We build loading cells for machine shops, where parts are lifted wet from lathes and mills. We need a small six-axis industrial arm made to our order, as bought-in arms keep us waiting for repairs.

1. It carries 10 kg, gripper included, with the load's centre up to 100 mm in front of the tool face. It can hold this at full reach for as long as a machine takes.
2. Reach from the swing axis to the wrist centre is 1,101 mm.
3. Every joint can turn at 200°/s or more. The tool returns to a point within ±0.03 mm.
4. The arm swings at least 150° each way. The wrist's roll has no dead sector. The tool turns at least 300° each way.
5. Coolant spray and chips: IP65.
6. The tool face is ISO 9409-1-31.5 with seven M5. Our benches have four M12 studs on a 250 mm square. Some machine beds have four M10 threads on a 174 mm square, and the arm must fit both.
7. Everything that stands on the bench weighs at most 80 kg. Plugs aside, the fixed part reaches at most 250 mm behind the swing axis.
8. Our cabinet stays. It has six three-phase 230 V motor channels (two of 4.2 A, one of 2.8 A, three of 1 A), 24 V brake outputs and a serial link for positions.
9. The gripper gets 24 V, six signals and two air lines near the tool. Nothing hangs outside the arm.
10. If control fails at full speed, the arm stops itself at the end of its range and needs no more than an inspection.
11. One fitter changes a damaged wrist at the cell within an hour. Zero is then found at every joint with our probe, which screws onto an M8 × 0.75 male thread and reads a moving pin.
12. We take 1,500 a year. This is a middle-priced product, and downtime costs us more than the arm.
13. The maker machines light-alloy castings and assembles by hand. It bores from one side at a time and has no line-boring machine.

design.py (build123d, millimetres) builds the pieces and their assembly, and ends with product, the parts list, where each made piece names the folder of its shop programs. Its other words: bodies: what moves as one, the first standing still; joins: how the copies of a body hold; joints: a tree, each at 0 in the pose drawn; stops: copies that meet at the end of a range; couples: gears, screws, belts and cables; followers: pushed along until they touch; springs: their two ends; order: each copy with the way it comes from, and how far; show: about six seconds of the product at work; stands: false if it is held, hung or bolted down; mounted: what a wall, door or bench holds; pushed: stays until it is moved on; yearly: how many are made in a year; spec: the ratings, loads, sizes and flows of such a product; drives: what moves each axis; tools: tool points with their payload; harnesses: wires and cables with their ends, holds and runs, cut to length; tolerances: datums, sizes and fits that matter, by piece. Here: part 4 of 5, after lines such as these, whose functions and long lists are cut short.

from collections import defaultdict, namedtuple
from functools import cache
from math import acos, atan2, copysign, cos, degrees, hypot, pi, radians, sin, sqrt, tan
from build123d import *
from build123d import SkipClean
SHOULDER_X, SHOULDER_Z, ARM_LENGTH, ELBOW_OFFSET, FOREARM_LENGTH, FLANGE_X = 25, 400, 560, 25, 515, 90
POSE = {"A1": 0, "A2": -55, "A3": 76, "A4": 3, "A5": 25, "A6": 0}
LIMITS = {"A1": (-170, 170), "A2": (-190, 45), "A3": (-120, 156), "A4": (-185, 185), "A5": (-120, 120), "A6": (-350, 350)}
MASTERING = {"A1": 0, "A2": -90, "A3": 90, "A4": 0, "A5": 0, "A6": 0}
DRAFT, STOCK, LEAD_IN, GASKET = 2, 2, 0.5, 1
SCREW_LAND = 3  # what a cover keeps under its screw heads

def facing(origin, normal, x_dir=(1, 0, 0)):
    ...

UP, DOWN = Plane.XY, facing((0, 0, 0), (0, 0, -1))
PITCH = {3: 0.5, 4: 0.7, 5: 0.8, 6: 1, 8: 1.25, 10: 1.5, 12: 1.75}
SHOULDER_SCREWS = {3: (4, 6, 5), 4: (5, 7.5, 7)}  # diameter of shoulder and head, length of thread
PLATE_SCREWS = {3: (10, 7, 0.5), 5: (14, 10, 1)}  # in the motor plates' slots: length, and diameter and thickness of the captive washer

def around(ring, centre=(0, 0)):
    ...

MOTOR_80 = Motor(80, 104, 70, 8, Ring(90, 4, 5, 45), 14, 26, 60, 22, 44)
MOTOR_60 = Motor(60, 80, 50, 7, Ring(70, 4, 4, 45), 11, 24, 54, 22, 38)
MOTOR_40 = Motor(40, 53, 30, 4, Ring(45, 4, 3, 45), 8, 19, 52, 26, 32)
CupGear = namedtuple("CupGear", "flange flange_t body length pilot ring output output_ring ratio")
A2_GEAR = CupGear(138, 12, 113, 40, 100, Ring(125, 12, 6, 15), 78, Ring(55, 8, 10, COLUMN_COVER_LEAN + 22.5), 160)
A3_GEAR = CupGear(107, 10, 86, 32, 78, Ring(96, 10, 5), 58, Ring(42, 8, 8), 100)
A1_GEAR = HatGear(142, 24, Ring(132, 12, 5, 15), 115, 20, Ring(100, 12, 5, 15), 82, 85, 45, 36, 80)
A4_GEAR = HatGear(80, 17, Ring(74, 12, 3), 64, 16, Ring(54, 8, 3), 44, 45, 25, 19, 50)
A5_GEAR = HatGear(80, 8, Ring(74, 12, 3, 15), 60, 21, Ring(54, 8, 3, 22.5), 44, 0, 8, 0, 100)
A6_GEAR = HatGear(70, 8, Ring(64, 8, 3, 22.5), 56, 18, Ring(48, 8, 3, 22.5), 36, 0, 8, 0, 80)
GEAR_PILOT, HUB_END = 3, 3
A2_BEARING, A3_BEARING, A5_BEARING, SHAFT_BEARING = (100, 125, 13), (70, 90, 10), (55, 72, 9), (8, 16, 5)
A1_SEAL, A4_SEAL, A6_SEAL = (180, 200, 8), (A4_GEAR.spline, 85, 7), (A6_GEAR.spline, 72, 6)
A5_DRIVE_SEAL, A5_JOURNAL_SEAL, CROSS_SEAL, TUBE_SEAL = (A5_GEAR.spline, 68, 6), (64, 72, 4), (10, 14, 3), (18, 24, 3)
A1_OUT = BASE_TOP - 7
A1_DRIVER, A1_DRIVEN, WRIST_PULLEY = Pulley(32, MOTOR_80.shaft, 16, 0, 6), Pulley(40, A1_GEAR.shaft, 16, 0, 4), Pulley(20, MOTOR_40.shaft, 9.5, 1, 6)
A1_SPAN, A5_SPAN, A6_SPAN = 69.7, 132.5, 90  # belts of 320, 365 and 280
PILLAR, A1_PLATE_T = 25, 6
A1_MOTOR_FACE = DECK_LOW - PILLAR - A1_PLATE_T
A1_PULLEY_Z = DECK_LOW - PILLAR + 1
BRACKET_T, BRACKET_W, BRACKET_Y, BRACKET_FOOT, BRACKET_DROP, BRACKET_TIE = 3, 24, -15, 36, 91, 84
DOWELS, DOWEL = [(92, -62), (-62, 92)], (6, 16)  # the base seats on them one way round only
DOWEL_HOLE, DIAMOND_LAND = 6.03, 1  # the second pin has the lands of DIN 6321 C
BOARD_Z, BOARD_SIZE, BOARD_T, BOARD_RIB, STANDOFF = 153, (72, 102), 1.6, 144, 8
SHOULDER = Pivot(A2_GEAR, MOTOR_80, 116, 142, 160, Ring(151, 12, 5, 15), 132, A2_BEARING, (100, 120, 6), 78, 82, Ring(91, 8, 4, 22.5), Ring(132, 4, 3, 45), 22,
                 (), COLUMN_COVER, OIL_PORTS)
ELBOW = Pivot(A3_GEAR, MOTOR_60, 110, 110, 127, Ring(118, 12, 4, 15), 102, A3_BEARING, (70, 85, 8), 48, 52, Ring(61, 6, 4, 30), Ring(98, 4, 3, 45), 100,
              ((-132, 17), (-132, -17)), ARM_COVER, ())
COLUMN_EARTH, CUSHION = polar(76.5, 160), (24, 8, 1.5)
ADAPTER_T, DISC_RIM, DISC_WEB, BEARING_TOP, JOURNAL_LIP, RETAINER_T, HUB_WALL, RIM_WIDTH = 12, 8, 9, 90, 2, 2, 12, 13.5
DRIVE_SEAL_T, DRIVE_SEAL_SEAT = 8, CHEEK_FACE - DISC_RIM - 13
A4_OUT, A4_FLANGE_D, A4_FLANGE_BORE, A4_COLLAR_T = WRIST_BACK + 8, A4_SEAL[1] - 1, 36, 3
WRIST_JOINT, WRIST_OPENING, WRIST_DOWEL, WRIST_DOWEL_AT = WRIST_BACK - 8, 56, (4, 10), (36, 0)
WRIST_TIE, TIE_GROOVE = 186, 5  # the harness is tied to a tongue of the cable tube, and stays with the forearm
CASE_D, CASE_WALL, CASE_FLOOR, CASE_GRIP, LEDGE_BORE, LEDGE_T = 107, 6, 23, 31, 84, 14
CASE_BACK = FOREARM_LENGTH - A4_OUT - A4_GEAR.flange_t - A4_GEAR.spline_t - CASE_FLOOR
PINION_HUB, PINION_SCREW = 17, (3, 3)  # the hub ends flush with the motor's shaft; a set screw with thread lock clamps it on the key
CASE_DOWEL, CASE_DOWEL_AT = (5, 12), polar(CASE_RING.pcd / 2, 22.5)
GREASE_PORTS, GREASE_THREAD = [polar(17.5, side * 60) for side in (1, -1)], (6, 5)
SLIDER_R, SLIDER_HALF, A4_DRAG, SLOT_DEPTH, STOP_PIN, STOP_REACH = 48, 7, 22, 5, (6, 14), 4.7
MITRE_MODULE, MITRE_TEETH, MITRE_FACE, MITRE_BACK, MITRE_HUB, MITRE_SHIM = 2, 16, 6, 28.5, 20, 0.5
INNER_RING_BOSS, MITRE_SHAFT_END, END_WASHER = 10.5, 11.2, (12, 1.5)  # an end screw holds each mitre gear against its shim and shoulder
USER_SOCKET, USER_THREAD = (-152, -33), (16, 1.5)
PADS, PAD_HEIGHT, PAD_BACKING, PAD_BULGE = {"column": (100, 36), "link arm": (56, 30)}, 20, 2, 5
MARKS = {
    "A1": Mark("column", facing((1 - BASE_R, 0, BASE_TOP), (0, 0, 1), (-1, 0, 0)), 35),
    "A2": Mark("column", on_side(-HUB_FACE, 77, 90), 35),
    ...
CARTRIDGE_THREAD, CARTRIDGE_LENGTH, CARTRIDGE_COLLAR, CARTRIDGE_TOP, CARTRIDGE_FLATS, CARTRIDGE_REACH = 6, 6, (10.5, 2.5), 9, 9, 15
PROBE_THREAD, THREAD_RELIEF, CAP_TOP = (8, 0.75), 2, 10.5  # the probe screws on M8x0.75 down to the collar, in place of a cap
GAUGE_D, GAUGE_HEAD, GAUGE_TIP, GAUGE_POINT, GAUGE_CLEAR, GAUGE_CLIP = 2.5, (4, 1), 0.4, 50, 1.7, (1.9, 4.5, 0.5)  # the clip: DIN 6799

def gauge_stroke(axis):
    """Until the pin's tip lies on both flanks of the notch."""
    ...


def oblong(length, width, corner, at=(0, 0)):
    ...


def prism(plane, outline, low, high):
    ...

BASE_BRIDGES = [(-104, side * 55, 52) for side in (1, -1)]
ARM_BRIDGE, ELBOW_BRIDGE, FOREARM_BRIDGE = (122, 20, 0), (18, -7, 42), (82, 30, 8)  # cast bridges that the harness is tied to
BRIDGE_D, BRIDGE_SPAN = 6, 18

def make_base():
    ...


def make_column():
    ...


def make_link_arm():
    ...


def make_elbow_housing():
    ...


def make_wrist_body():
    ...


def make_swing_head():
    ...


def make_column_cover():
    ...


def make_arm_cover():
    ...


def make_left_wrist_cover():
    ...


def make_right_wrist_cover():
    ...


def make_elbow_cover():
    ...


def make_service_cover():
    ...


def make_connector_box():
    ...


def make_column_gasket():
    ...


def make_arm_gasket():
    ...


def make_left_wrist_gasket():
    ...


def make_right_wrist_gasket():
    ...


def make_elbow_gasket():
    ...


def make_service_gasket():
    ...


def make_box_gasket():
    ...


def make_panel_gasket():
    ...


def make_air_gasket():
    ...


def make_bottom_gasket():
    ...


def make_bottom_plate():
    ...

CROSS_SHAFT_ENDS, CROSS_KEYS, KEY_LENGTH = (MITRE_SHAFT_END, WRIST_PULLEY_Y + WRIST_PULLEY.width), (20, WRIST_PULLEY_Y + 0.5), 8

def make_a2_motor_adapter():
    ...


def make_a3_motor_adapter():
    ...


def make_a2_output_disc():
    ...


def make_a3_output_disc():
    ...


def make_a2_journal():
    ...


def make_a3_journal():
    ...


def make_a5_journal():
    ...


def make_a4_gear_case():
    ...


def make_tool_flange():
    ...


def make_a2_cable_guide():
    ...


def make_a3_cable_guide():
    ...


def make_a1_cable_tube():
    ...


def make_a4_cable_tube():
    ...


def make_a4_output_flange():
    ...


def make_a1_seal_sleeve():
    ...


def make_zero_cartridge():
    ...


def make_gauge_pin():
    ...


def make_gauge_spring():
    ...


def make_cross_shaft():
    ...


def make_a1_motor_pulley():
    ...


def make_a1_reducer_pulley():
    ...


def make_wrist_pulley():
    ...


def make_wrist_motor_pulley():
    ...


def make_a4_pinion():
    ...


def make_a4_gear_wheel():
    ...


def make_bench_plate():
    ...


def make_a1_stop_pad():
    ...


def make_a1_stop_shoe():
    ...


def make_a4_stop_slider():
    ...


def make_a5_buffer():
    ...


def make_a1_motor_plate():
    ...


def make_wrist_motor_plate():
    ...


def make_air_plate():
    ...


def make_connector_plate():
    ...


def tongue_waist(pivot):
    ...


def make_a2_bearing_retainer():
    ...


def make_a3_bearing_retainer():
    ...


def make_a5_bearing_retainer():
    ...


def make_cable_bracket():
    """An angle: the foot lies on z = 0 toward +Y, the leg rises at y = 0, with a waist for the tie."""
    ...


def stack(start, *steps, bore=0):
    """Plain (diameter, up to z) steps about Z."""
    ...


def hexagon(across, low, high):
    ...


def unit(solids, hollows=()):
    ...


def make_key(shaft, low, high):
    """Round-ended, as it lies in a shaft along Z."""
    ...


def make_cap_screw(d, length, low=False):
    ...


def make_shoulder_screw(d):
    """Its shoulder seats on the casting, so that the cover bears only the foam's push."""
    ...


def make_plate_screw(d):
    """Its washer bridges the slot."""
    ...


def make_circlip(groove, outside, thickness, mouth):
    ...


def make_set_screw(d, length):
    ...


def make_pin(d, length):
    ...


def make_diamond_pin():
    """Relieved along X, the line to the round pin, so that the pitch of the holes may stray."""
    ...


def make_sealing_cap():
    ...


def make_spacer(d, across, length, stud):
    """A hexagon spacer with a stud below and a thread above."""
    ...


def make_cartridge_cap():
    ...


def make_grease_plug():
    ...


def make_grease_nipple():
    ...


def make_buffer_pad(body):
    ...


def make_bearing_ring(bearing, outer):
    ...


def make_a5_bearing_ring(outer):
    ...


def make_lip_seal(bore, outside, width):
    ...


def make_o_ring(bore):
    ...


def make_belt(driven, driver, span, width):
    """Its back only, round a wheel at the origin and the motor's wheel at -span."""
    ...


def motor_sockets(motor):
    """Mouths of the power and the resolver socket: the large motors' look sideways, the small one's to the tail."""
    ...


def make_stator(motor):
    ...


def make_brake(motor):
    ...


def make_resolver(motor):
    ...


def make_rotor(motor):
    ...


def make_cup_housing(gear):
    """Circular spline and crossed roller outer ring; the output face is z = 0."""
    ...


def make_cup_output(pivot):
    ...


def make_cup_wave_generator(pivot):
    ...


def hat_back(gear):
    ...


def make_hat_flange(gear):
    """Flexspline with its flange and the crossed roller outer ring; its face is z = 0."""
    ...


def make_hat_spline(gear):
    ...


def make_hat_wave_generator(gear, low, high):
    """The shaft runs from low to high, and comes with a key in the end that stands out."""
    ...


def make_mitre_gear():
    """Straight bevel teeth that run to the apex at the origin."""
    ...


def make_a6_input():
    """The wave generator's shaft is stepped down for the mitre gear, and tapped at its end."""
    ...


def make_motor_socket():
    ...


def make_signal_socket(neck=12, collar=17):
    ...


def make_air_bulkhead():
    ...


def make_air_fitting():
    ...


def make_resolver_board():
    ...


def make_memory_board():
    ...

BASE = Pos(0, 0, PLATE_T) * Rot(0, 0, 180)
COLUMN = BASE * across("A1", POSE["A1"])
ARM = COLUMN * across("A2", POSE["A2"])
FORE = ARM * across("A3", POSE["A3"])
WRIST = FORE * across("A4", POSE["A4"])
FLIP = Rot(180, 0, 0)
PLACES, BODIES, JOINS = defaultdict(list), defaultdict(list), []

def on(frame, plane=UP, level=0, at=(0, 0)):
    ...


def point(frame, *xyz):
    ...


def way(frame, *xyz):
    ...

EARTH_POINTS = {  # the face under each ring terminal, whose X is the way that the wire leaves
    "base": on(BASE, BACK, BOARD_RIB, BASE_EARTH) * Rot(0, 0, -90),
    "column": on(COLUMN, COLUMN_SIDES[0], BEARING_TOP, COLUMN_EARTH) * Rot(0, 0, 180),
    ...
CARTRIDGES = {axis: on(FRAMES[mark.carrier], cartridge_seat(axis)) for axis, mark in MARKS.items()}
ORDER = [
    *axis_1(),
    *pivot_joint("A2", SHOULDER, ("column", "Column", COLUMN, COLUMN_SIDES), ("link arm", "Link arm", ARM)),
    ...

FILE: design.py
# ================================================================ wiring
# Drives, brake outputs and the two-channel stop circuit are in the cabinet; a stop takes the torque off and lets the brakes fall in.
# Motor socket: six inverter channels, 230 V three-phase, 4.2 A (A1, A2), 2.8 A (A3), 1 A (A4 to A6); six brake outputs, 24 V 0.4 A; earth.
# Data socket: 24 V 0.2 A and two RS-485 pairs for the resolver board, which makes 12 V for the excitation and 3.3 V for its logic and the memory.
# Resolvers and winding sensors reach J1 to J6 of that board. User socket: 24 V 1 A and six signals, through to the wrist, beside two air hoses.
# Earth goes from the socket's leading contact to a screw in the base, and on from link to link; a ring terminal is sized for both its wires.
# Every signal runs in a screened pair. Each screen has a pin of its own and is open in the motor; it ends on the board's earth plane,
# which the standoffs bond to the base. The user's screens go to three earth contacts of the motor socket.
# Each motor's three phases are twisted with their earth wire. All that shares the bundle is insulated for 600 V.
# Where it twists the harness has no cover: its members lie loose and greased, and each turns by itself. A4 has 311 mm along its axis
# (595 degrees a metre), A1 210 of 385 mm (810, or 440 over the whole run). Wires and 2 mm pairs bear 900 degrees a metre,
# and the plain 3 mm hoses, which twist over the whole run, 600.
# Three plug pairs behind the wrist's right cover part the wrist from the arm.
AXIS_MOTORS = {"A1": (MOTOR_80, 1), "A2": (MOTOR_80, 2), "A3": (MOTOR_60, 1), "A4": (MOTOR_40, 1), "A5": (MOTOR_40, 2), "A6": (MOTOR_40, 3)}
PHASE_WIRE = {MOTOR_80: ("AWG18", 4.2), MOTOR_60: ("AWG20", 2.8), MOTOR_40: ("AWG24", 1)}
DATA_NETS, MEMORY_NETS = ("+24V", "GND", "DATA_A", "DATA_B", "SYNC_A", "SYNC_B", "PE", "PE"), ("+3V3", "GND", "SDA", "SCL")
USER_NETS = ("USER_24V", "USER_0V", *(f"USER_{k + 1}" for k in range(6)), "PE", "PE", "PE")
COLOURS = ("white", "brown", "green", "yellow", "grey", "pink", "blue", "red")  # DIN 47100
INSULATION = "torsion-rated PTFE flex 600 V"


def resolver_nets(axis):
    """In pairs: excitation, cosine, sine, winding sensor; then the four screens."""
    return "EXC", "GND", f"{axis}_COS", "VMID", f"{axis}_SIN", "VMID", f"{axis}_TEMP", "GND", "PE", "PE", "PE", "PE"


def end_on(copy, by, mouth, **more):
    return {"on": copy, "by": by, "at": point(mouth), "out": way(mouth), "row": way(mouth, 1, 0, 0), **more}


def rear_of(piece, number, depth):
    return PLACES[piece][number - 1] * Pos(0, 0, -depth) * FLIP


def panel_end(piece, by):
    return end_on("Connector plate-1", by, rear_of(piece, 1, 8), drawn=f"{piece}-1", fitted_in_place=True)


def tie(copy, frame, at, along=(1, 0, 0)):
    return {"tie": copy, "at": point(frame, *at), "along": way(frame, *along)}


def bridge_tie(piece, at, bundle, shift=0):
    """bundle: its diameter, negative if it lies on the bridge's -Y side."""
    return tie(f"{piece}-1", PLACES[piece][0], (at[0] + shift, at[1] + (bundle + copysign(BRIDGE_D + 1, bundle)) / 2, at[2]))


def tongue_tie(piece, pivot, bundle):
    return tie(f"{piece}-1", PLACES[piece][0], (tongue_waist(pivot), 0, RETAINER_T + CUSHION[2] + bundle / 2))


def run(start, length, end, frame=None, *spots):
    return [start, length, *(point(frame, *spot) for spot in spots), end]


def straight_through(nets, start, end, size, amps):
    return [[net, f"{start}.{pin}", f"{end}.{pin}", f"{size} {INSULATION} {colour}", amps if pin < 3 else 0.02] for pin, (net, colour) in enumerate(zip(nets, COLOURS), 1)]


def screened_pairs(nets, start, end, pins, screens, shifts=(0, 0)):
    """A pair on each of the pins and the next, with its screen's pin. shifts: how far the pins lie further on in the plug at each end."""
    core = lambda pin, colour, amps: [nets[pin - 1], *(str(pin + shift) for shift in shifts), colour, amps]
    return [{"kind": "2x0.08 screened robot torsion cable, 600 V jacket", "d": 2, "from": start, "to": end,
             "cores": [*(core(k, COLOURS[k - 1], 0.03) for k in (pin, pin + 1)), core(screen, "screen", 0)]} for pin, screen in zip(pins, screens)]


def resolver_pairs(axis, start, end, shifts):
    return screened_pairs(resolver_nets(axis), start, end, (1, 3, 5, 7), (9, 10, 11, 12), shifts)


def user_line(start, end):
    return straight_through(USER_NETS[:2], start, end, "AWG26", 1), screened_pairs(USER_NETS, start, end, (3, 5, 7), (9, 10, 11))


def motor_wires(axis, start, end, shifts):
    gauge, amps = PHASE_WIRE[AXIS_MOTORS[axis][0]]
    cores = [(f"{axis}_U", gauge, "black", amps), (f"{axis}_V", gauge, "brown", amps), (f"{axis}_W", gauge, "grey", amps), ("PE", gauge, "green-yellow", 0),
             (f"{axis}_BRAKE", "AWG24", "red", 0.4), (f"{axis}_BRAKE_0V", "AWG24", "blue", 0.4)]
    return [[net, f"{start}.{shifts[0] + pin}", f"{end}.{shifts[1] + pin}", f"{wire} {INSULATION} {colour}", load] for pin, (net, wire, colour, load) in enumerate(cores, 1)]


def earth_wire(start, end, size="AWG18"):
    return ["PE", start, end, f"{size} {INSULATION} green-yellow"]


def motor_end(axis, kind):
    (size, number), k = AXIS_MOTORS[axis], ("power", "resolver").index(kind)
    stator = f"Motor {size.frame} stator"
    return {f"{axis} {kind}": end_on(f"{stator}-{number}", ("Micro-Fit 2x3", "JST PHD 12")[k], on(PLACES[stator][number - 1], motor_sockets(size)[k]), keyed="axis label")}


def earth_end(body):
    face = EARTH_POINTS[body]
    return {f"{body} earth": {"on": f"Earth screw-{list(EARTH_POINTS).index(body) + 1}", "by": "ring M4", "at": point(face), "out": way(face, 1, 0, 0), "row": way(face)}}


WRIST_AXES = ("A5", "A6")
WRIST_PLUGS = {"power": ("Micro-Fit 2x7", (-166, -8, 36)), "resolver": ("DF11 24", (-165, -4, -34)), "user": ("DF11 12", (-169, -6, 24))}


def wrist_plug(kind, mates, side):
    by, at = WRIST_PLUGS[kind]
    return end_on("Wrist body-1", by, on(WRIST, facing(at, (0, side, 0))), mates=mates)


def arm_harness():
    earthed = [body for body in EARTH_POINTS if body != "wrist"]
    ends = {
        "motors": panel_end("Motor socket", "heavy-duty 40"),
        "user in": panel_end("Signal socket", "M12 12"),
        **{name: end for body in earthed for name, end in earth_end(body).items()},
        **{f"wrist {kind}": wrist_plug(kind, f"Wrist {kind} lead.plug", -1) | {"fitted_in_place": True} for kind in WRIST_PLUGS},
    }
    chain = [*(f"{body} earth.1" for body in earthed), "wrist power.13"]
    wires, cables = user_line("user in", "wrist user")
    wires += [earth_wire("motors.PE", chain[0], "AWG16"), *(earth_wire(*pair) for pair in zip(chain, chain[1:])),
              *(earth_wire(f"user in.{pin}", f"motors.{pin + 28}", "AWG24") for pin in (9, 10, 11))]
    for k, axis in enumerate(AXIS_MOTORS):
        socket = f"J{k + 1}"
        ends[socket] = {"board": "Resolver board-1", "ref": socket, "keyed": "axis label"}
        if axis in WRIST_AXES:
            far, place = "wrist", WRIST_AXES.index(axis)
        else:
            far, place = axis, 0
            ends |= motor_end(axis, "power") | motor_end(axis, "resolver")
        wires += motor_wires(axis, "motors", f"{far} power", (6 * k, 6 * place))
        cables += resolver_pairs(axis, socket, f"{far} resolver", (0, 12 * place))
    for k in (1, 2):
        ends[f"air in {k}"] = end_on(f"Air bulkhead-{k}", "fitting", rear_of("Air bulkhead", k, 10))
        ends[f"air out {k}"] = end_on(f"Air fitting-{k}", "fitting", PLACES["Air fitting"][k - 1] * Pos(0, 0, 13))
        cables.append({"kind": "PU hose 3x2.1", "d": 3, "from": f"air in {k}", "to": f"air out {k}"})
    holds = {
        "power": bridge_tie("Base", BASE_BRIDGES[0], -8),
        "signals": bridge_tie("Base", BASE_BRIDGES[1], 13),
        "base": tie("Cable bracket-1", BASE, (0, BRACKET_Y + 7.5, A1_MOTOR_FACE - BRACKET_TIE), (0, 0, 1)),
        "column": tongue_tie("A2 bearing retainer", SHOULDER, 15),
        "arm": bridge_tie("Link arm", ARM_BRIDGE, 15),
        "prong": tongue_tie("A3 bearing retainer", ELBOW, 13.5),
        "elbow": bridge_tie("Elbow housing", ELBOW_BRIDGE, 14),
        "forearm": bridge_tie("Elbow housing", FOREARM_BRIDGE, -9),
        "wrist": tie("A4 cable tube-1", WRIST, (-WRIST_TIE, 0, -1)),
    }
    runs = [
        run("motors", 105, "A1 power"),
        run("motors", 120, "power"),
        run("power", 90, "base earth"),
        {"via": run("power", 165, "base", BASE, (-50, 50, 32), (-6, 22, 20)), "cover": "braid"},
        *(run(f"J{k}", length, "signals") for k, length in enumerate((135, 125, 110, 100, 95, 95), 1)),
        run("signals", 105, "A1 resolver", BASE, (-140, -22, 62), (-150, -4, 80)),
        run("user in", 115, "signals"),
        run("air in 1", 115, "signals"),
        run("air in 2", 115, "signals"),
        {"via": run("signals", 150, "base", BASE, (-55, -50, 32), (-14, -32, 20)), "cover": "braid"},
        run("base", 385, "column", COLUMN, (0, 0, 140), (0, 0, 245), (-3, 18, 274), (-6, 70, 280)),
        run("column", 55, "column earth"),
        ["column", 258, point(COLUMN, SHOULDER_X - 9, 108, SHOULDER_Z - 35), point(ARM, 12, 85, 0), point(ARM, 32, 49, 0), "arm"],
        run("arm", 160, "A2 power", ARM, (158, 12, 9), (120, -6, 9)),
        run("arm", 170, "A2 resolver", ARM, (158, 12, -9), (120, -6, -9)),
        run("arm", 150, "link arm earth", ARM, (160, 10, -22), (150, -35, -12)),
        {"via": run("arm", 311, "prong", ARM, (250, 34, 0), (345, 74, 0)), "cover": "braid"},
        ["prong", 282, point(ARM, ARM_LENGTH - 28, 108, 0), point(FORE, -2, 80, 0), point(FORE, -22, 46, 16), point(FORE, -28, 18, 34), "elbow"],
        run("elbow", 85, "forearm"),
        run("forearm", 130, "A3 power", FORE, (112, 10, 4), (104, -14, 4), (80, -16, 9)),
        run("forearm", 135, "A3 resolver", FORE, (112, 10, -6), (104, -14, -9), (80, -16, -9)),
        run("forearm", 150, "elbow earth", FORE, (140, -6, 2), (176, -32, 10)),
        run("forearm", 145, "A4 power"),
        run("forearm", 165, "A4 resolver"),
        run("elbow", 316, "wrist", FORE, (CASE_BACK - 5, 0, ELBOW_OFFSET)),
        run("wrist", 85, "wrist power", WRIST, (-166, -12, 4), (-164, -33, 20)),
        run("wrist", 85, "wrist resolver", WRIST, (-166, -12, -6), (-164, -31, -20)),
        run("wrist", 80, "wrist user", WRIST, (-167, -12, 0), (-168, -30, 10)),
        run("wrist", 90, "air out 1", WRIST, (-168, 6, 3), (-164, 20, 8)),
        run("wrist", 90, "air out 2", WRIST, (-168, 6, -6), (-164, 20, -10)),
    ]
    return {"name": "Arm harness", "after": "Panel gasket-1", "ends": ends, "holds": holds, "runs": runs, "wires": wires, "cables": cables}


def wrist_leads():
    """The user socket comes with its lead, and is screwed in with the small plug hanging free."""
    def lead(kind, ends, runs, wires=(), cables=()):
        return {"name": f"Wrist {kind} lead", "after": "Wrist socket-1", "ends": {"plug": wrist_plug(kind, f"Arm harness.wrist {kind}", 1), **ends},
                "runs": runs, "wires": list(wires), "cables": list(cables)}

    return [
        lead("power", motor_end("A5", "power") | motor_end("A6", "power") | earth_end("wrist"),
             [run("plug", 90, "A5 power", WRIST, (-150, 18, 34)), run("plug", 125, "A6 power", WRIST, (-150, 14, 38), (-125, -4, 39), (-104, -10, 32)),
              run("plug", 135, "wrist earth", WRIST, (-152, 10, 38), (-140, -26, 36), (-112, -44, 10))],
             [*(wire for k, axis in enumerate(WRIST_AXES) for wire in motor_wires(axis, "plug", f"{axis} power", (6 * k, 0))), earth_wire("plug.13", "wrist earth.1")]),
        lead("resolver", motor_end("A5", "resolver") | motor_end("A6", "resolver"),
             [run("plug", 95, "A5 resolver", WRIST, (-150, 20, -32)), run("plug", 130, "A6 resolver", WRIST, (-148, 18, -37), (-125, -4, -38), (-104, -10, -32))],
             cables=[pair for k, axis in enumerate(WRIST_AXES) for pair in resolver_pairs(axis, "plug", f"{axis} resolver", (12 * k, 0))]),
        lead("user", {"socket": end_on("Wrist socket-1", "lead", rear_of("Wrist socket", 1, 8), pitch=0.6)}, [run("plug", 90, "socket", WRIST, (-160, 24, 16), (-150, 16, 30))], *user_line("plug", "socket")),
    ]

HARNESSES = [
    arm_harness(),
    *wrist_leads(),
    {"name": "Data lead", "after": "Panel gasket-1",
     "ends": {"data": panel_end("Data socket", "M12 8") | {"keyed": "X-coded; the user socket is A-coded"}, "board": {"board": "Resolver board-1", "ref": "J7"}},
     "runs": [run("data", 150, "board", BASE, (-152, -12, 76), (-156, 10, 106), (-182, 28, 122))],
     "wires": straight_through(DATA_NETS[:2], "data", "board", "AWG26", 0.2), "cables": screened_pairs(DATA_NETS, "data", "board", (3, 5), (7, 8))},
    {"name": "Memory lead", "after": "Panel gasket-1",
     "ends": {"board": {"board": "Resolver board-1", "ref": "J8"}, "memory": {"board": "Memory board-1", "ref": "J1"}},
     "runs": [run("board", 36, "memory")], "wires": straight_through(MEMORY_NETS, "board", "memory", "AWG28", 0.02)},
]


def copies(piece, part):
    return [place * part for place in PLACES[piece]]


if __name__ == "__main__":
    assembly = Compound(children=[
        PLACES["Base"][0] * make_base(),  # Base-1
        PLACES["Column"][0] * make_column(),  # Column-1
        PLACES["A1 cable tube"][0] * make_a1_cable_tube(),  # A1 cable tube-1
        PLACES["A1 seal sleeve"][0] * make_a1_seal_sleeve(),  # A1 seal sleeve-1
        PLACES["A1 stop pad"][0] * make_a1_stop_pad(),  # A1 stop pad-1
        *copies("A1 stop shoe", make_a1_stop_shoe()),  # A1 stop shoe
        PLACES["A4 stop slider"][0] * make_a4_stop_slider(),  # A4 stop slider-1
        PLACES["A1 motor plate"][0] * make_a1_motor_plate(),  # A1 motor plate-1
        PLACES["A1 motor pulley"][0] * make_a1_motor_pulley(),  # A1 motor pulley-1
        PLACES["Cable bracket"][0] * make_cable_bracket(),  # Cable bracket-1
        PLACES["A1 reducer pulley"][0] * make_a1_reducer_pulley(),  # A1 reducer pulley-1
        PLACES["A2 motor adapter"][0] * make_a2_motor_adapter(),  # A2 motor adapter-1
        PLACES["A2 journal"][0] * make_a2_journal(),  # A2 journal-1
        PLACES["A2 cable guide"][0] * make_a2_cable_guide(),  # A2 cable guide-1
        PLACES["Link arm"][0] * make_link_arm(),  # Link arm-1
        PLACES["A2 bearing retainer"][0] * make_a2_bearing_retainer(),  # A2 bearing retainer-1
        PLACES["A2 output disc"][0] * make_a2_output_disc(),  # A2 output disc-1
        PLACES["A3 motor adapter"][0] * make_a3_motor_adapter(),  # A3 motor adapter-1
        PLACES["A3 journal"][0] * make_a3_journal(),  # A3 journal-1
        PLACES["A3 cable guide"][0] * make_a3_cable_guide(),  # A3 cable guide-1
        PLACES["Elbow housing"][0] * make_elbow_housing(),  # Elbow housing-1
        PLACES["A3 bearing retainer"][0] * make_a3_bearing_retainer(),  # A3 bearing retainer-1
        PLACES["A3 output disc"][0] * make_a3_output_disc(),  # A3 output disc-1
        PLACES["A5 journal"][0] * make_a5_journal(),  # A5 journal-1
        PLACES["A5 bearing retainer"][0] * make_a5_bearing_retainer(),  # A5 bearing retainer-1
        PLACES["Cross shaft"][0] * make_cross_shaft(),  # Cross shaft-1
        *copies("Mitre gear", make_mitre_gear()),  # Mitre gear
        PLACES["Air plate"][0] * make_air_plate(),  # Air plate-1
        PLACES["A4 gear case"][0] * make_a4_gear_case(),  # A4 gear case-1
        PLACES["A4 pinion"][0] * make_a4_pinion(),  # A4 pinion-1
        PLACES["Wrist body"][0] * make_wrist_body(),  # Wrist body-1
        PLACES["Swing head"][0] * make_swing_head(),  # Swing head-1
        PLACES["Tool flange"][0] * make_tool_flange(),  # Tool flange-1
        PLACES["Air gasket"][0] * make_air_gasket(),  # Air gasket-1
        PLACES["A4 cable tube"][0] * make_a4_cable_tube(),  # A4 cable tube-1
        PLACES["A4 output flange"][0] * make_a4_output_flange(),  # A4 output flange-1
        *copies("A5 buffer", make_a5_buffer()),  # A5 buffer
        PLACES["A4 gear wheel"][0] * make_a4_gear_wheel(),  # A4 gear wheel-1
        PLACES["Resolver board"][0] * make_resolver_board(),  # Resolver board-1
        PLACES["Memory board"][0] * make_memory_board(),  # Memory board-1
        PLACES["Panel gasket"][0] * make_panel_gasket(),  # Panel gasket-1
        PLACES["Connector plate"][0] * make_connector_plate(),  # Connector plate-1
        *copies("Wrist motor plate", make_wrist_motor_plate()),  # Wrist motor plate
        *copies("Wrist pulley", make_wrist_pulley()),  # Wrist pulley
        *copies("Wrist motor pulley", make_wrist_motor_pulley()),  # Wrist motor pulley
        *copies("Zero cartridge", make_zero_cartridge()),  # Zero cartridge
        *copies("Gauge pin", make_gauge_pin()),  # Gauge pin
        *copies("Gauge spring", make_gauge_spring()),  # Gauge spring
        PLACES["Box gasket"][0] * make_box_gasket(),  # Box gasket-1
        PLACES["Connector box"][0] * make_connector_box(),  # Connector box-1
        *copies("Column gasket", make_column_gasket()),  # Column gasket
        *copies("Column cover", make_column_cover()),  # Column cover
        *copies("Arm gasket", make_arm_gasket()),  # Arm gasket
        *copies("Arm cover", make_arm_cover()),  # Arm cover
        PLACES["Elbow gasket"][0] * make_elbow_gasket(),  # Elbow gasket-1
        PLACES["Elbow cover"][0] * make_elbow_cover(),  # Elbow cover-1
        *copies("Service gasket", make_service_gasket()),  # Service gasket
        *copies("Service cover", make_service_cover()),  # Service cover
        PLACES["Left wrist gasket"][0] * make_left_wrist_gasket(),  # Left wrist gasket-1
        PLACES["Left wrist cover"][0] * make_left_wrist_cover(),  # Left wrist cover-1
        PLACES["Right wrist gasket"][0] * make_right_wrist_gasket(),  # Right wrist gasket-1
        PLACES["Right wrist cover"][0] * make_right_wrist_cover(),  # Right wrist cover-1
        PLACES["Bottom gasket"][0] * make_bottom_gasket(),  # Bottom gasket-1
        PLACES["Bottom plate"][0] * make_bottom_plate(),  # Bottom plate-1
        PLACES["Bench plate"][0] * make_bench_plate(),  # Bench plate-1
        PLACES["Stop pin"][0] * make_pin(*STOP_PIN),  # Stop pin-1
        PLACES["A1 circular spline"][0] * make_hat_spline(A1_GEAR),  # A1 circular spline-1
        PLACES["A1 flexspline"][0] * make_hat_flange(A1_GEAR),  # A1 flexspline-1
        PLACES["A1 wave generator"][0] * make_hat_wave_generator(A1_GEAR, A1_PULLEY_Z - A1_OUT, -0.5),  # A1 wave generator-1
        PLACES["Gear case dowel"][0] * make_pin(*CASE_DOWEL),  # Gear case dowel-1
        PLACES["Wrist dowel"][0] * make_pin(*WRIST_DOWEL),  # Wrist dowel-1
        *copies("Gauge clip", make_circlip(*GAUGE_CLIP, 1.6)),  # Gauge clip
        *copies("Key", make_key(SHAFT_BEARING[0], 0, KEY_LENGTH)),  # Key
        *copies("Mitre shim", stack(0, (INNER_RING_BOSS, MITRE_SHIM), bore=SHAFT_BEARING[0] + 0.1)),  # Mitre shim
        *copies("End washer", stack(0, END_WASHER, bore=3.2)),  # End washer
        *copies("Cartridge cap", make_cartridge_cap()),  # Cartridge cap
        PLACES["Grease nipple"][0] * make_grease_nipple(),  # Grease nipple-1
        PLACES["Grease plug"][0] * make_grease_plug(),  # Grease plug-1
        *copies("Oil plug", make_set_screw(8, 8)),  # Oil plug
        *copies("Motor 80 stator", make_stator(MOTOR_80)),  # Motor 80 stator
        *copies("Motor 80 brake", make_brake(MOTOR_80)),  # Motor 80 brake
        *copies("Motor 80 resolver", make_resolver(MOTOR_80)),  # Motor 80 resolver
        *copies("Motor 80 rotor", make_rotor(MOTOR_80)),  # Motor 80 rotor
        *copies("Toothed lock washer", stack(0, (8, 0.5), bore=4.3)),  # Toothed lock washer
        *copies("Earth screw", make_cap_screw(4, 8)),  # Earth screw
        PLACES["A1 lip seal"][0] * make_lip_seal(*A1_SEAL),  # A1 lip seal-1
        *copies("Pillar", make_spacer(5, 10, PILLAR, 10)),  # Pillar
        PLACES["A1 belt"][0] * make_belt(A1_DRIVEN, A1_DRIVER, A1_SPAN, 12),  # A1 belt-1
        PLACES["A2 O-ring"][0] * make_o_ring(A2_GEAR.flange),  # A2 O-ring-1
        PLACES["A2 circular spline"][0] * make_cup_housing(A2_GEAR),  # A2 circular spline-1
        PLACES["A2 flexspline"][0] * make_cup_output(SHOULDER),  # A2 flexspline-1
        PLACES["A2 wave generator"][0] * make_cup_wave_generator(SHOULDER),  # A2 wave generator-1
        PLACES["A2 bearing inner ring"][0] * make_bearing_ring(A2_BEARING, outer=False),  # A2 bearing inner ring-1
        PLACES["A2 bearing outer ring"][0] * make_bearing_ring(A2_BEARING, outer=True),  # A2 bearing outer ring-1
        *copies("Cable cushion", prism(UP, oblong(*CUSHION[:2], 1), 0, CUSHION[2])),  # Cable cushion
        PLACES["A2 journal seal"][0] * make_lip_seal(*SHOULDER.seal),  # A2 journal seal-1
        PLACES["A2 drive seal"][0] * make_lip_seal(A2_GEAR.body, SHOULDER.bore, DRIVE_SEAL_T),  # A2 drive seal-1
        *copies("Low-head screw M10x20", make_cap_screw(10, 20, low=True)),  # Low-head screw M10x20
        *copies("Sealing cap", make_sealing_cap()),  # Sealing cap
        PLACES["A3 O-ring"][0] * make_o_ring(A3_GEAR.flange),  # A3 O-ring-1
        PLACES["A4 O-ring"][0] * make_o_ring(CASE_D),  # A4 O-ring-1
        PLACES["Wrist O-ring"][0] * make_o_ring(A4_FLANGE_D),  # Wrist O-ring-1
        PLACES["Motor 60 stator"][0] * make_stator(MOTOR_60),  # Motor 60 stator-1
        PLACES["Motor 60 brake"][0] * make_brake(MOTOR_60),  # Motor 60 brake-1
        PLACES["Motor 60 resolver"][0] * make_resolver(MOTOR_60),  # Motor 60 resolver-1
        PLACES["Motor 60 rotor"][0] * make_rotor(MOTOR_60),  # Motor 60 rotor-1
        PLACES["A3 circular spline"][0] * make_cup_housing(A3_GEAR),  # A3 circular spline-1
        PLACES["A3 flexspline"][0] * make_cup_output(ELBOW),  # A3 flexspline-1
        PLACES["A3 wave generator"][0] * make_cup_wave_generator(ELBOW),  # A3 wave generator-1
        PLACES["A3 bearing inner ring"][0] * make_bearing_ring(A3_BEARING, outer=False),  # A3 bearing inner ring-1
        PLACES["A3 bearing outer ring"][0] * make_bearing_ring(A3_BEARING, outer=True),  # A3 bearing outer ring-1
        PLACES["A3 journal seal"][0] * make_lip_seal(*ELBOW.seal),  # A3 journal seal-1
        PLACES["A3 drive seal"][0] * make_lip_seal(A3_GEAR.body, ELBOW.bore, DRIVE_SEAL_T),  # A3 drive seal-1
        *copies("Shaft bearing inner ring", make_bearing_ring(SHAFT_BEARING, outer=False)),  # Shaft bearing inner ring
        *copies("Shaft bearing outer ring", make_bearing_ring(SHAFT_BEARING, outer=True)),  # Shaft bearing outer ring
        PLACES["A5 bearing inner ring"][0] * make_a5_bearing_ring(outer=False),  # A5 bearing inner ring-1
        PLACES["A5 bearing outer ring"][0] * make_a5_bearing_ring(outer=True),  # A5 bearing outer ring-1
        PLACES["A6 circular spline"][0] * make_hat_spline(A6_GEAR),  # A6 circular spline-1
        PLACES["A6 flexspline"][0] * make_hat_flange(A6_GEAR),  # A6 flexspline-1
        PLACES["A6 wave generator"][0] * make_a6_input(),  # A6 wave generator-1
        *copies("Air fitting", make_air_fitting()),  # Air fitting
        PLACES["A4 circular spline"][0] * make_hat_spline(A4_GEAR),  # A4 circular spline-1
        PLACES["A4 flexspline"][0] * make_hat_flange(A4_GEAR),  # A4 flexspline-1
        PLACES["A4 wave generator"][0] * make_hat_wave_generator(A4_GEAR, hat_back(A4_GEAR) - GEAR_PILOT + 0.5, CASE_FLOOR - CASE_WALL - 1),  # A4 wave generator-1
        *copies("Motor 40 stator", make_stator(MOTOR_40)),  # Motor 40 stator
        *copies("Motor 40 brake", make_brake(MOTOR_40)),  # Motor 40 brake
        *copies("Motor 40 resolver", make_resolver(MOTOR_40)),  # Motor 40 resolver
        *copies("Motor 40 rotor", make_rotor(MOTOR_40)),  # Motor 40 rotor
        PLACES["A5 circular spline"][0] * make_hat_spline(A5_GEAR),  # A5 circular spline-1
        PLACES["A5 flexspline"][0] * make_hat_flange(A5_GEAR),  # A5 flexspline-1
        PLACES["A5 wave generator"][0] * make_hat_wave_generator(A5_GEAR, hat_back(A5_GEAR) + 3.5, 11),  # A5 wave generator-1
        PLACES["A6 lip seal"][0] * make_lip_seal(*A6_SEAL),  # A6 lip seal-1
        PLACES["A5 drive seal"][0] * make_lip_seal(*A5_DRIVE_SEAL),  # A5 drive seal-1
        PLACES["A5 journal seal"][0] * make_lip_seal(*A5_JOURNAL_SEAL),  # A5 journal seal-1
        PLACES["Cross shaft seal"][0] * make_lip_seal(*CROSS_SEAL),  # Cross shaft seal-1
        PLACES["A4 tube seal"][0] * make_lip_seal(*TUBE_SEAL),  # A4 tube seal-1
        PLACES["Signal socket"][0] * make_signal_socket(),  # Signal socket-1
        PLACES["Wrist socket"][0] * make_signal_socket(USER_THREAD[0], 19),  # Wrist socket-1
        PLACES["A4 lip seal"][0] * make_lip_seal(*A4_SEAL),  # A4 lip seal-1
        *copies("Standoff", make_spacer(3, 5.5, STANDOFF, 6)),  # Standoff
        PLACES["Motor socket"][0] * make_motor_socket(),  # Motor socket-1
        PLACES["Data socket"][0] * make_signal_socket(),  # Data socket-1
        *copies("Air bulkhead", make_air_bulkhead()),  # Air bulkhead
        PLACES["A5 belt"][0] * make_belt(WRIST_PULLEY, WRIST_PULLEY, A5_SPAN, 6),  # A5 belt-1
        PLACES["A6 belt"][0] * make_belt(WRIST_PULLEY, WRIST_PULLEY, A6_SPAN, 6),  # A6 belt-1
        *copies("Buffer pad 100", make_buffer_pad("column")),  # Buffer pad 100
        *copies("Buffer pad 56", make_buffer_pad("link arm")),  # Buffer pad 56
        PLACES["Locating pin"][0] * make_pin(*DOWEL),  # Locating pin-1
        PLACES["Diamond pin"][0] * make_diamond_pin(),  # Diamond pin-1
        *copies("Washer M10", stack(0, (20, 2), bore=10.5)),  # Washer M10
        *copies("Anchor stud", stack(-45, (12, 0))),  # Anchor stud
        *copies("Washer M12", stack(0, (24, 2.5), bore=13)),  # Washer M12
        *copies("Nut M12", unit([hexagon(18, 0, 10.8)], [stack(0, (12, 10.8))])),  # Nut M12
        PLACES["Set screw M3x3"][0] * make_set_screw(*PINION_SCREW),  # Set screw M3x3-1
        PLACES["Set screw M3x4"][0] * make_set_screw(3, 4),  # Set screw M3x4-1
        *copies("Set screw M3x6", make_set_screw(3, 6)),  # Set screw M3x6
        *copies("Motor plate screw M3", make_plate_screw(3)),  # Motor plate screw M3
        *copies("Motor plate screw M5", make_plate_screw(5)),  # Motor plate screw M5
        *copies("Shoulder screw M3", make_shoulder_screw(3)),  # Shoulder screw M3
        *copies("Shoulder screw M4", make_shoulder_screw(4)),  # Shoulder screw M4
        *copies("Screw M10x35", make_cap_screw(10, 35)),  # Screw M10x35
        *copies("Screw M3x10", make_cap_screw(3, 10)),  # Screw M3x10
        *copies("Screw M3x14", make_cap_screw(3, 14)),  # Screw M3x14
        *copies("Screw M3x16", make_cap_screw(3, 16)),  # Screw M3x16
        *copies("Screw M3x25", make_cap_screw(3, 25)),  # Screw M3x25
        *copies("Screw M3x30", make_cap_screw(3, 30)),  # Screw M3x30
        *copies("Screw M3x6", make_cap_screw(3, 6)),  # Screw M3x6
        *copies("Screw M3x8", make_cap_screw(3, 8)),  # Screw M3x8
        *copies("Screw M4x10", make_cap_screw(4, 10)),  # Screw M4x10
        *copies("Screw M4x12", make_cap_screw(4, 12)),  # Screw M4x12
        *copies("Screw M4x16", make_cap_screw(4, 16)),  # Screw M4x16
        *copies("Screw M4x20", make_cap_screw(4, 20)),  # Screw M4x20
        *copies("Screw M4x35", make_cap_screw(4, 35)),  # Screw M4x35
        *copies("Screw M4x40", make_cap_screw(4, 40)),  # Screw M4x40
        *copies("Screw M4x8", make_cap_screw(4, 8)),  # Screw M4x8
        *copies("Screw M5x14", make_cap_screw(5, 14)),  # Screw M5x14
        *copies("Screw M5x16", make_cap_screw(5, 16)),  # Screw M5x16
        *copies("Screw M5x20", make_cap_screw(5, 20)),  # Screw M5x20
        *copies("Screw M5x25", make_cap_screw(5, 25)),  # Screw M5x25
        *copies("Screw M5x35", make_cap_screw(5, 35)),  # Screw M5x35
        *copies("Screw M6x35", make_cap_screw(6, 35)),  # Screw M6x35
        *copies("Screw M8x20", make_cap_screw(8, 20)),  # Screw M8x20
    ])


# ================================================================ the product
WHITE, GREY = "#f1f0e6 paint", "#77787a paint"


def made(material, finish, *names):
    return {name: {"folder": name.lower().replace(" ", "_"), "material": material, "finish": finish} for name in names}


def thread(d, low, high, at=(0, 0), male=False, pitch=None):
    return {"male": male, "d": d, "pitch": pitch or PITCH[d], "from": [*at, low], "to": [*at, high]}


def motor_parts(size, rating, grams):
    name = f"short AC servo motor {rating}, 230 V, 6000 rpm, frame {size.frame}, shaft {size.shaft} with key and seal, 24 V brake, resolver and winding sensor"
    shares = {"stator": (0.58, "black paint"), "rotor": (0.2, "steel"), "brake": (0.17, "dark grey paint"), "resolver": (0.05, "black plastic")}
    parts = {f"Motor {size.frame} {part}": {"bought": name, "finish": finish, "grams": round(grams * share)} for part, (share, finish) in shares.items()}
    if size is not MOTOR_40:
        parts[f"Motor {size.frame} rotor"]["threads"] = [thread(4, size.reach, size.reach - 11)]
    return parts


def reducer_parts(axis, gear, kind, grams):
    name = f"strain wave reducer {kind}, {gear.ratio}:1, with crossed roller bearing"
    shares = (0.72, 0.19, 0.09) if isinstance(gear, CupGear) else (0.5, 0.38, 0.12) if gear.bore else (0.52, 0.34, 0.14)
    parts = {f"{axis} {part}": {"bought": name, "material": "steel", "finish": "steel", "grams": round(grams * share)}
             for part, share in zip(("circular spline", "flexspline", "wave generator"), shares)}
    if isinstance(gear, CupGear):
        parts[f"{axis} flexspline"]["threads"] = [thread(gear.output_ring.screw, 0, -15, spot) for spot in around(gear.output_ring)]
    else:
        parts[f"{axis} circular spline"]["threads"] = [thread(gear.spline_ring.screw, hat_back(gear), hat_back(gear) + 14, spot) for spot in around(gear.spline_ring)]
    return parts


def bearing_parts(piece, name, grams):
    return {f"{piece} {ring} ring": {"bought": name, "finish": "steel", "grams": grams / 2} for ring in ("inner", "outer")}


def lip_seal(bore, outside, width, rubber="NBR"):
    return {"bought": f"radial lip seal {bore}x{outside}x{width} {rubber}", "material": f"rubber {rubber}", "finish": "black rubber",
            "grams": round(bore / (3 if outside - bore > 10 else 12))}


def axis_joint(name, fixed, moving, frame, *direction):
    return {"name": name, "type": "hinge", "on": fixed, "moves": moving, "at": point(frame), "axis": way(frame, *direction),
            "range": [limit - POSE[name] for limit in LIMITS[name]]}


def spindle(name, carrier, frame, *direction):
    return {"name": name, "type": "hinge", "on": carrier, "moves": name, "at": point(frame), "axis": way(frame, *direction)}


def gauge_joint(axis):
    """The spring holds the pin clear of the other link until the probe pushes it."""
    return {"name": f"{axis} gauge", "type": "slide", "on": MARKS[axis].carrier, "moves": f"{axis} gauge", "at": point(CARTRIDGES[axis]), "axis": way(CARTRIDGES[axis], 0, 0, -1),
            "range": [0, gauge_stroke(axis)], "after": {axis: MASTERING[axis] - POSE[axis]}}


def geared(follower, axis, ratio, output):
    return {"follows": follower, "drive": axis, "ratio": ratio, "between": [f"{axis} wave generator-1", f"{axis} {output}-1"], "unit": True}


def drive(axis, rated, peak, speed):
    size, number = AXIS_MOTORS[axis]
    return {"joint": axis, "by": [f"Motor {size.frame} {part}-{number}" for part in ("stator", "rotor")], "rated": rated, "peak": peak, "speed": speed, "brake": True}


STANDARDS = {"Screw": ("ISO4762", "blackened steel"), "Set screw": ("ISO4026", "blackened steel"), "Washer": ("ISO7089", "zinc steel"), "Nut": ("ISO4032", "zinc steel")}

product = {
    "name": "Six-axis industrial arm, 10 kg, 1101 mm reach",
    "yearly": 1500,
    "pieces": {
        **made("aluminium A356", GREY, "Base"),
        **made("aluminium A380", GREY, "Connector box"),
        **made("aluminium A356", WHITE, "Column", "Link arm", "Elbow housing", "Wrist body", "Swing head"),
        **made("PC-ABS V0", "#f1f0e6 plastic", "Column cover", "Arm cover", "Elbow cover", "Service cover", "Left wrist cover", "Right wrist cover"),
        **made("foam", "#d8d7cf rubber", "Column gasket", "Arm gasket", "Elbow gasket", "Service gasket", "Left wrist gasket", "Right wrist gasket"),
        **made("foam", "black rubber", "Box gasket"),
        **made("rubber NBR", "black rubber", "Panel gasket", "Bottom gasket", "Air gasket"),
        **made("steel C45", "steel", "A2 output disc", "A3 output disc", "A2 journal", "A3 journal", "A5 journal", "Cross shaft"),
        **made("steel C45", "blackened steel", "Tool flange", "A4 stop slider"),
        **made("stainless steel 420", "steel", "A1 seal sleeve", "Gauge pin"),
        **made("stainless steel 304", "steel", "Gauge spring"),
        **made("TPU", "#d9cfa8 plastic", "A1 stop pad"),
        **made("TPU", "#e6e2cf plastic", "A5 buffer"),
        **made("aluminium 7075-T6", "aluminium", "A4 output flange"),
        **made("free-cutting steel 11SMnPb30", "blackened steel", "Zero cartridge"),
        **made("alloy steel 42CrMo4", "steel", "A4 pinion", "A4 gear wheel"),
        **made("aluminium 6061-T6", "aluminium", "A2 motor adapter", "A3 motor adapter", "A4 gear case", "A1 motor plate", "Wrist motor plate",
               "A1 motor pulley", "A1 reducer pulley", "Wrist pulley", "Wrist motor pulley", "Connector plate", "A1 stop shoe"),
        **made("aluminium 6061-T6", "black anodised aluminium", "Air plate"),
        **made("acetal (POM)", "white plastic", "A1 cable tube", "A4 cable tube", "A2 cable guide", "A3 cable guide"),
        **made("steel DC01", "zinc steel", "A2 bearing retainer", "A3 bearing retainer", "A5 bearing retainer", "Bottom plate"),
        **made("mild steel S235", "zinc steel", "Cable bracket"),
        **made("mild steel S235", "#303032 paint", "Bench plate"),
        **made("FR4", "green", "Resolver board", "Memory board"),
        **motor_parts(MOTOR_80, "750 W 2.4 N m", 2900), **motor_parts(MOTOR_60, "500 W 1.4 N m", 1600), **motor_parts(MOTOR_40, "100 W 0.32 N m", 600),
        **reducer_parts("A1", A1_GEAR, "size 32 hollow shaft", 4500), **reducer_parts("A2", A2_GEAR, "size 32 cup type, oil filled, with oil ways in its output", 3200),
        **reducer_parts("A3", A3_GEAR, "size 25 cup type", 1500), **reducer_parts("A4", A4_GEAR, "size 17 hollow shaft", 1000),
        **reducer_parts("A5", A5_GEAR, "size 17 with input shaft", 780), **reducer_parts("A6", A6_GEAR, "size 14 with sealed, stepped input shaft", 530),
        **bearing_parts("A2 bearing", "ball bearing 6820-2RS C3 100x125x13", 310), **bearing_parts("A3 bearing", "ball bearing 6814-2RS C3 70x90x10", 140),
        **bearing_parts("A5 bearing", "ball bearing 6811-2RS C3 55x72x9", 83), **bearing_parts("Shaft bearing", "ball bearing 688-2Z C3 8x16x5", 4),
        # Lip seals of these slim sizes are ordered from the seal maker.
        "A1 lip seal": lip_seal(*A1_SEAL), "A4 lip seal": lip_seal(*A4_SEAL), "A6 lip seal": lip_seal(*A6_SEAL),
        "A2 journal seal": lip_seal(*SHOULDER.seal), "A2 drive seal": lip_seal(A2_GEAR.body, SHOULDER.bore, DRIVE_SEAL_T),
        "A3 journal seal": lip_seal(*ELBOW.seal), "A3 drive seal": lip_seal(A3_GEAR.body, ELBOW.bore, DRIVE_SEAL_T),
        "A2 O-ring": {"bought": "ORING 135x2"}, "A3 O-ring": {"bought": "ORING 104x2"}, "A4 O-ring": {"bought": "ORING 104x2"}, "Wrist O-ring": {"bought": "ORING 81x2"},
        "A5 drive seal": lip_seal(*A5_DRIVE_SEAL), "A5 journal seal": lip_seal(*A5_JOURNAL_SEAL),
        "Cross shaft seal": lip_seal(*CROSS_SEAL, "FKM"), "A4 tube seal": lip_seal(*TUBE_SEAL),
        **{piece: {"bought": name, "material": "steel", "finish": "zinc steel", "threads": [thread(GREASE_THREAD[0], 0, -GREASE_THREAD[1], male=True)]}
           for piece, name in (("Grease nipple", "grease nipple DIN 71412 A M6"), ("Grease plug", "screw plug M6x5 with sealing collar"))},
        "Cartridge cap": {"bought": "knurled protective cap M8x0.75 with sealing rim", "material": "PA6", "finish": "black plastic",
                          "threads": [thread(PROBE_THREAD[0], CARTRIDGE_COLLAR[1], CARTRIDGE_TOP + 0.6, pitch=PROBE_THREAD[1])]},
        "Mitre gear": {"bought": "mitre gear module 2, 16 teeth, case hardened, teeth ground, bore 8 F7 with keyway", "material": "steel", "finish": "steel"},
        "Mitre shim": {"bought": "shim ring 8x10.5, 0.3 to 0.7 thick, picked to set the mesh", "material": "steel", "finish": "steel"},
        "End washer": {"bought": "hardened shaft end washer 3.2x12x1.5", "material": "steel", "finish": "blackened steel"},
        "Key": {"bought": "parallel key DIN 6885 A 3x3x8", "material": "steel", "finish": "steel"},
        "Gauge clip": {"bought": "DIN6799 1.9"},
        "Oil plug": {"bought": "taper screw plug DIN 906 M8x1", "material": "steel", "finish": "zinc steel", "threads": [thread(8, 0, -8, male=True, pitch=1)]},
        **{f"Shoulder screw M{d}": {"bought": f"socket shoulder screw M{d}, shoulder {shoulder}x{SCREW_LAND + GASKET}", "material": "steel", "finish": "blackened steel",
                                    "threads": [thread(d, -SCREW_LAND - GASKET, -SCREW_LAND - GASKET - length, male=True)]} for d, (shoulder, _, length) in SHOULDER_SCREWS.items()},
        **{f"Motor plate screw M{d}": {"bought": f"socket cap screw M{d}x{length} with captive washer {washer}x{thickness}, ISO 10644", "material": "steel", "finish": "blackened steel",
                                       "threads": [thread(d, 0, thickness - length, male=True)]} for d, (length, washer, thickness) in PLATE_SCREWS.items()},
        **{f"{axis} belt": {"bought": f"toothed belt HTD {size}", "material": "rubber", "finish": "black rubber", "grams": grams}
           for axis, size, grams in (("A1", "320-5M-12", 15), ("A5", "365-5M-6", 8), ("A6", "280-5M-6", 6))},
        **{name: {"bought": f"{STANDARDS[kind][0]} {size}", "finish": STANDARDS[kind][1]}
           for name in PLACES for kind, _, size in [name.rpartition(" ")] if kind in STANDARDS},
        "Earth screw": {"bought": "ISO4762 M4x8", "finish": "zinc steel"},
        "Toothed lock washer": {"bought": "toothed lock washer DIN 6797 A4.3", "material": "steel", "finish": "zinc steel"},
        "Anchor stud": {"bought": "ROD M12x45", "finish": "zinc steel"},
        "Low-head screw M10x20": {"bought": "low-head cap screw DIN 7984 M10x20", "material": "steel", "finish": "blackened steel", "threads": [thread(10, 0, -20, male=True)]},
        "Stop pin": {"bought": "hardened dowel pin ISO 8734 6x14", "material": "steel", "finish": "steel"}, "Gear case dowel": {"bought": "ISO2338 5x12"},
        "Wrist dowel": {"bought": "ISO2338 4x10"},
        "Locating pin": {"bought": "ISO2338 6x16"}, "Diamond pin": {"bought": f"diamond dowel pin 6x16, lands {DIAMOND_LAND} wide, ground to m6", "material": "steel", "finish": "steel"},
        "Sealing cap": {"bought": "sealing end cap 24x7, a steel cup cased in NBR", "material": "rubber NBR", "finish": "black rubber", "grams": 4},
        "Cable cushion": {"bought": "self-adhesive rubber pad 24x8x1.5", "material": "rubber", "finish": "black rubber"},
        "Pillar": {"bought": "hexagon spacer M5x25 male-female", "material": "steel", "finish": "zinc steel", "grams": 17,
                   "threads": [thread(5, 0, -10, male=True), thread(5, PILLAR, PILLAR - 12)]},
        "Standoff": {"bought": "hexagon spacer M3x8 male-female", "material": "brass", "finish": "brass", "grams": 2,
                     "threads": [thread(3, 0, -6, male=True), thread(3, STANDOFF, 1)]},
        **{f"Buffer pad {length}": {"bought": f"polyurethane buffer pad {length}x{width}x{PAD_HEIGHT}, 55 Shore D, bonded to a steel plate {PAD_BACKING} thick",
                                    "finish": "#e6e2cf plastic", "grams": round(0.036 * length * width)} for length, width in PADS.values()},
        "Motor socket": {"bought": "heavy-duty panel connector size 6B with flange gasket, 55 crimp contacts and earth, 250 V 10 A, IP65", "finish": "dark grey paint", "grams": 130},
        **{name: {"bought": f"M12 panel socket {kind}, with O-ring, IP67", "finish": "black plastic", "grams": 14, "threads": [thread(d, 0, -8, male=True, pitch=pitch)]}
           for name, kind, (d, pitch) in (("Signal socket", "12-pin, A-coded, 30 V 1.5 A", (12, 1)), ("Data socket", "8-pin, X-coded, 48 V 0.5 A", (12, 1)),
                                          ("Wrist socket", "12-pin, A-coded, 30 V 1.5 A, M16x1.5 neck, potted leads", USER_THREAD))},
        "Air bulkhead": {"bought": "push-in bulkhead fitting M10x1 for 3 mm hose", "finish": "nickel", "grams": 11, "threads": [thread(10, 0, -10, male=True, pitch=1)]},
        "Air fitting": {"bought": "push-in fitting M5 for 3 mm hose", "finish": "nickel", "grams": 4, "threads": [thread(5, 0, -4, male=True)]},
    },
    "bodies": dict(BODIES),
    "joins": JOINS,
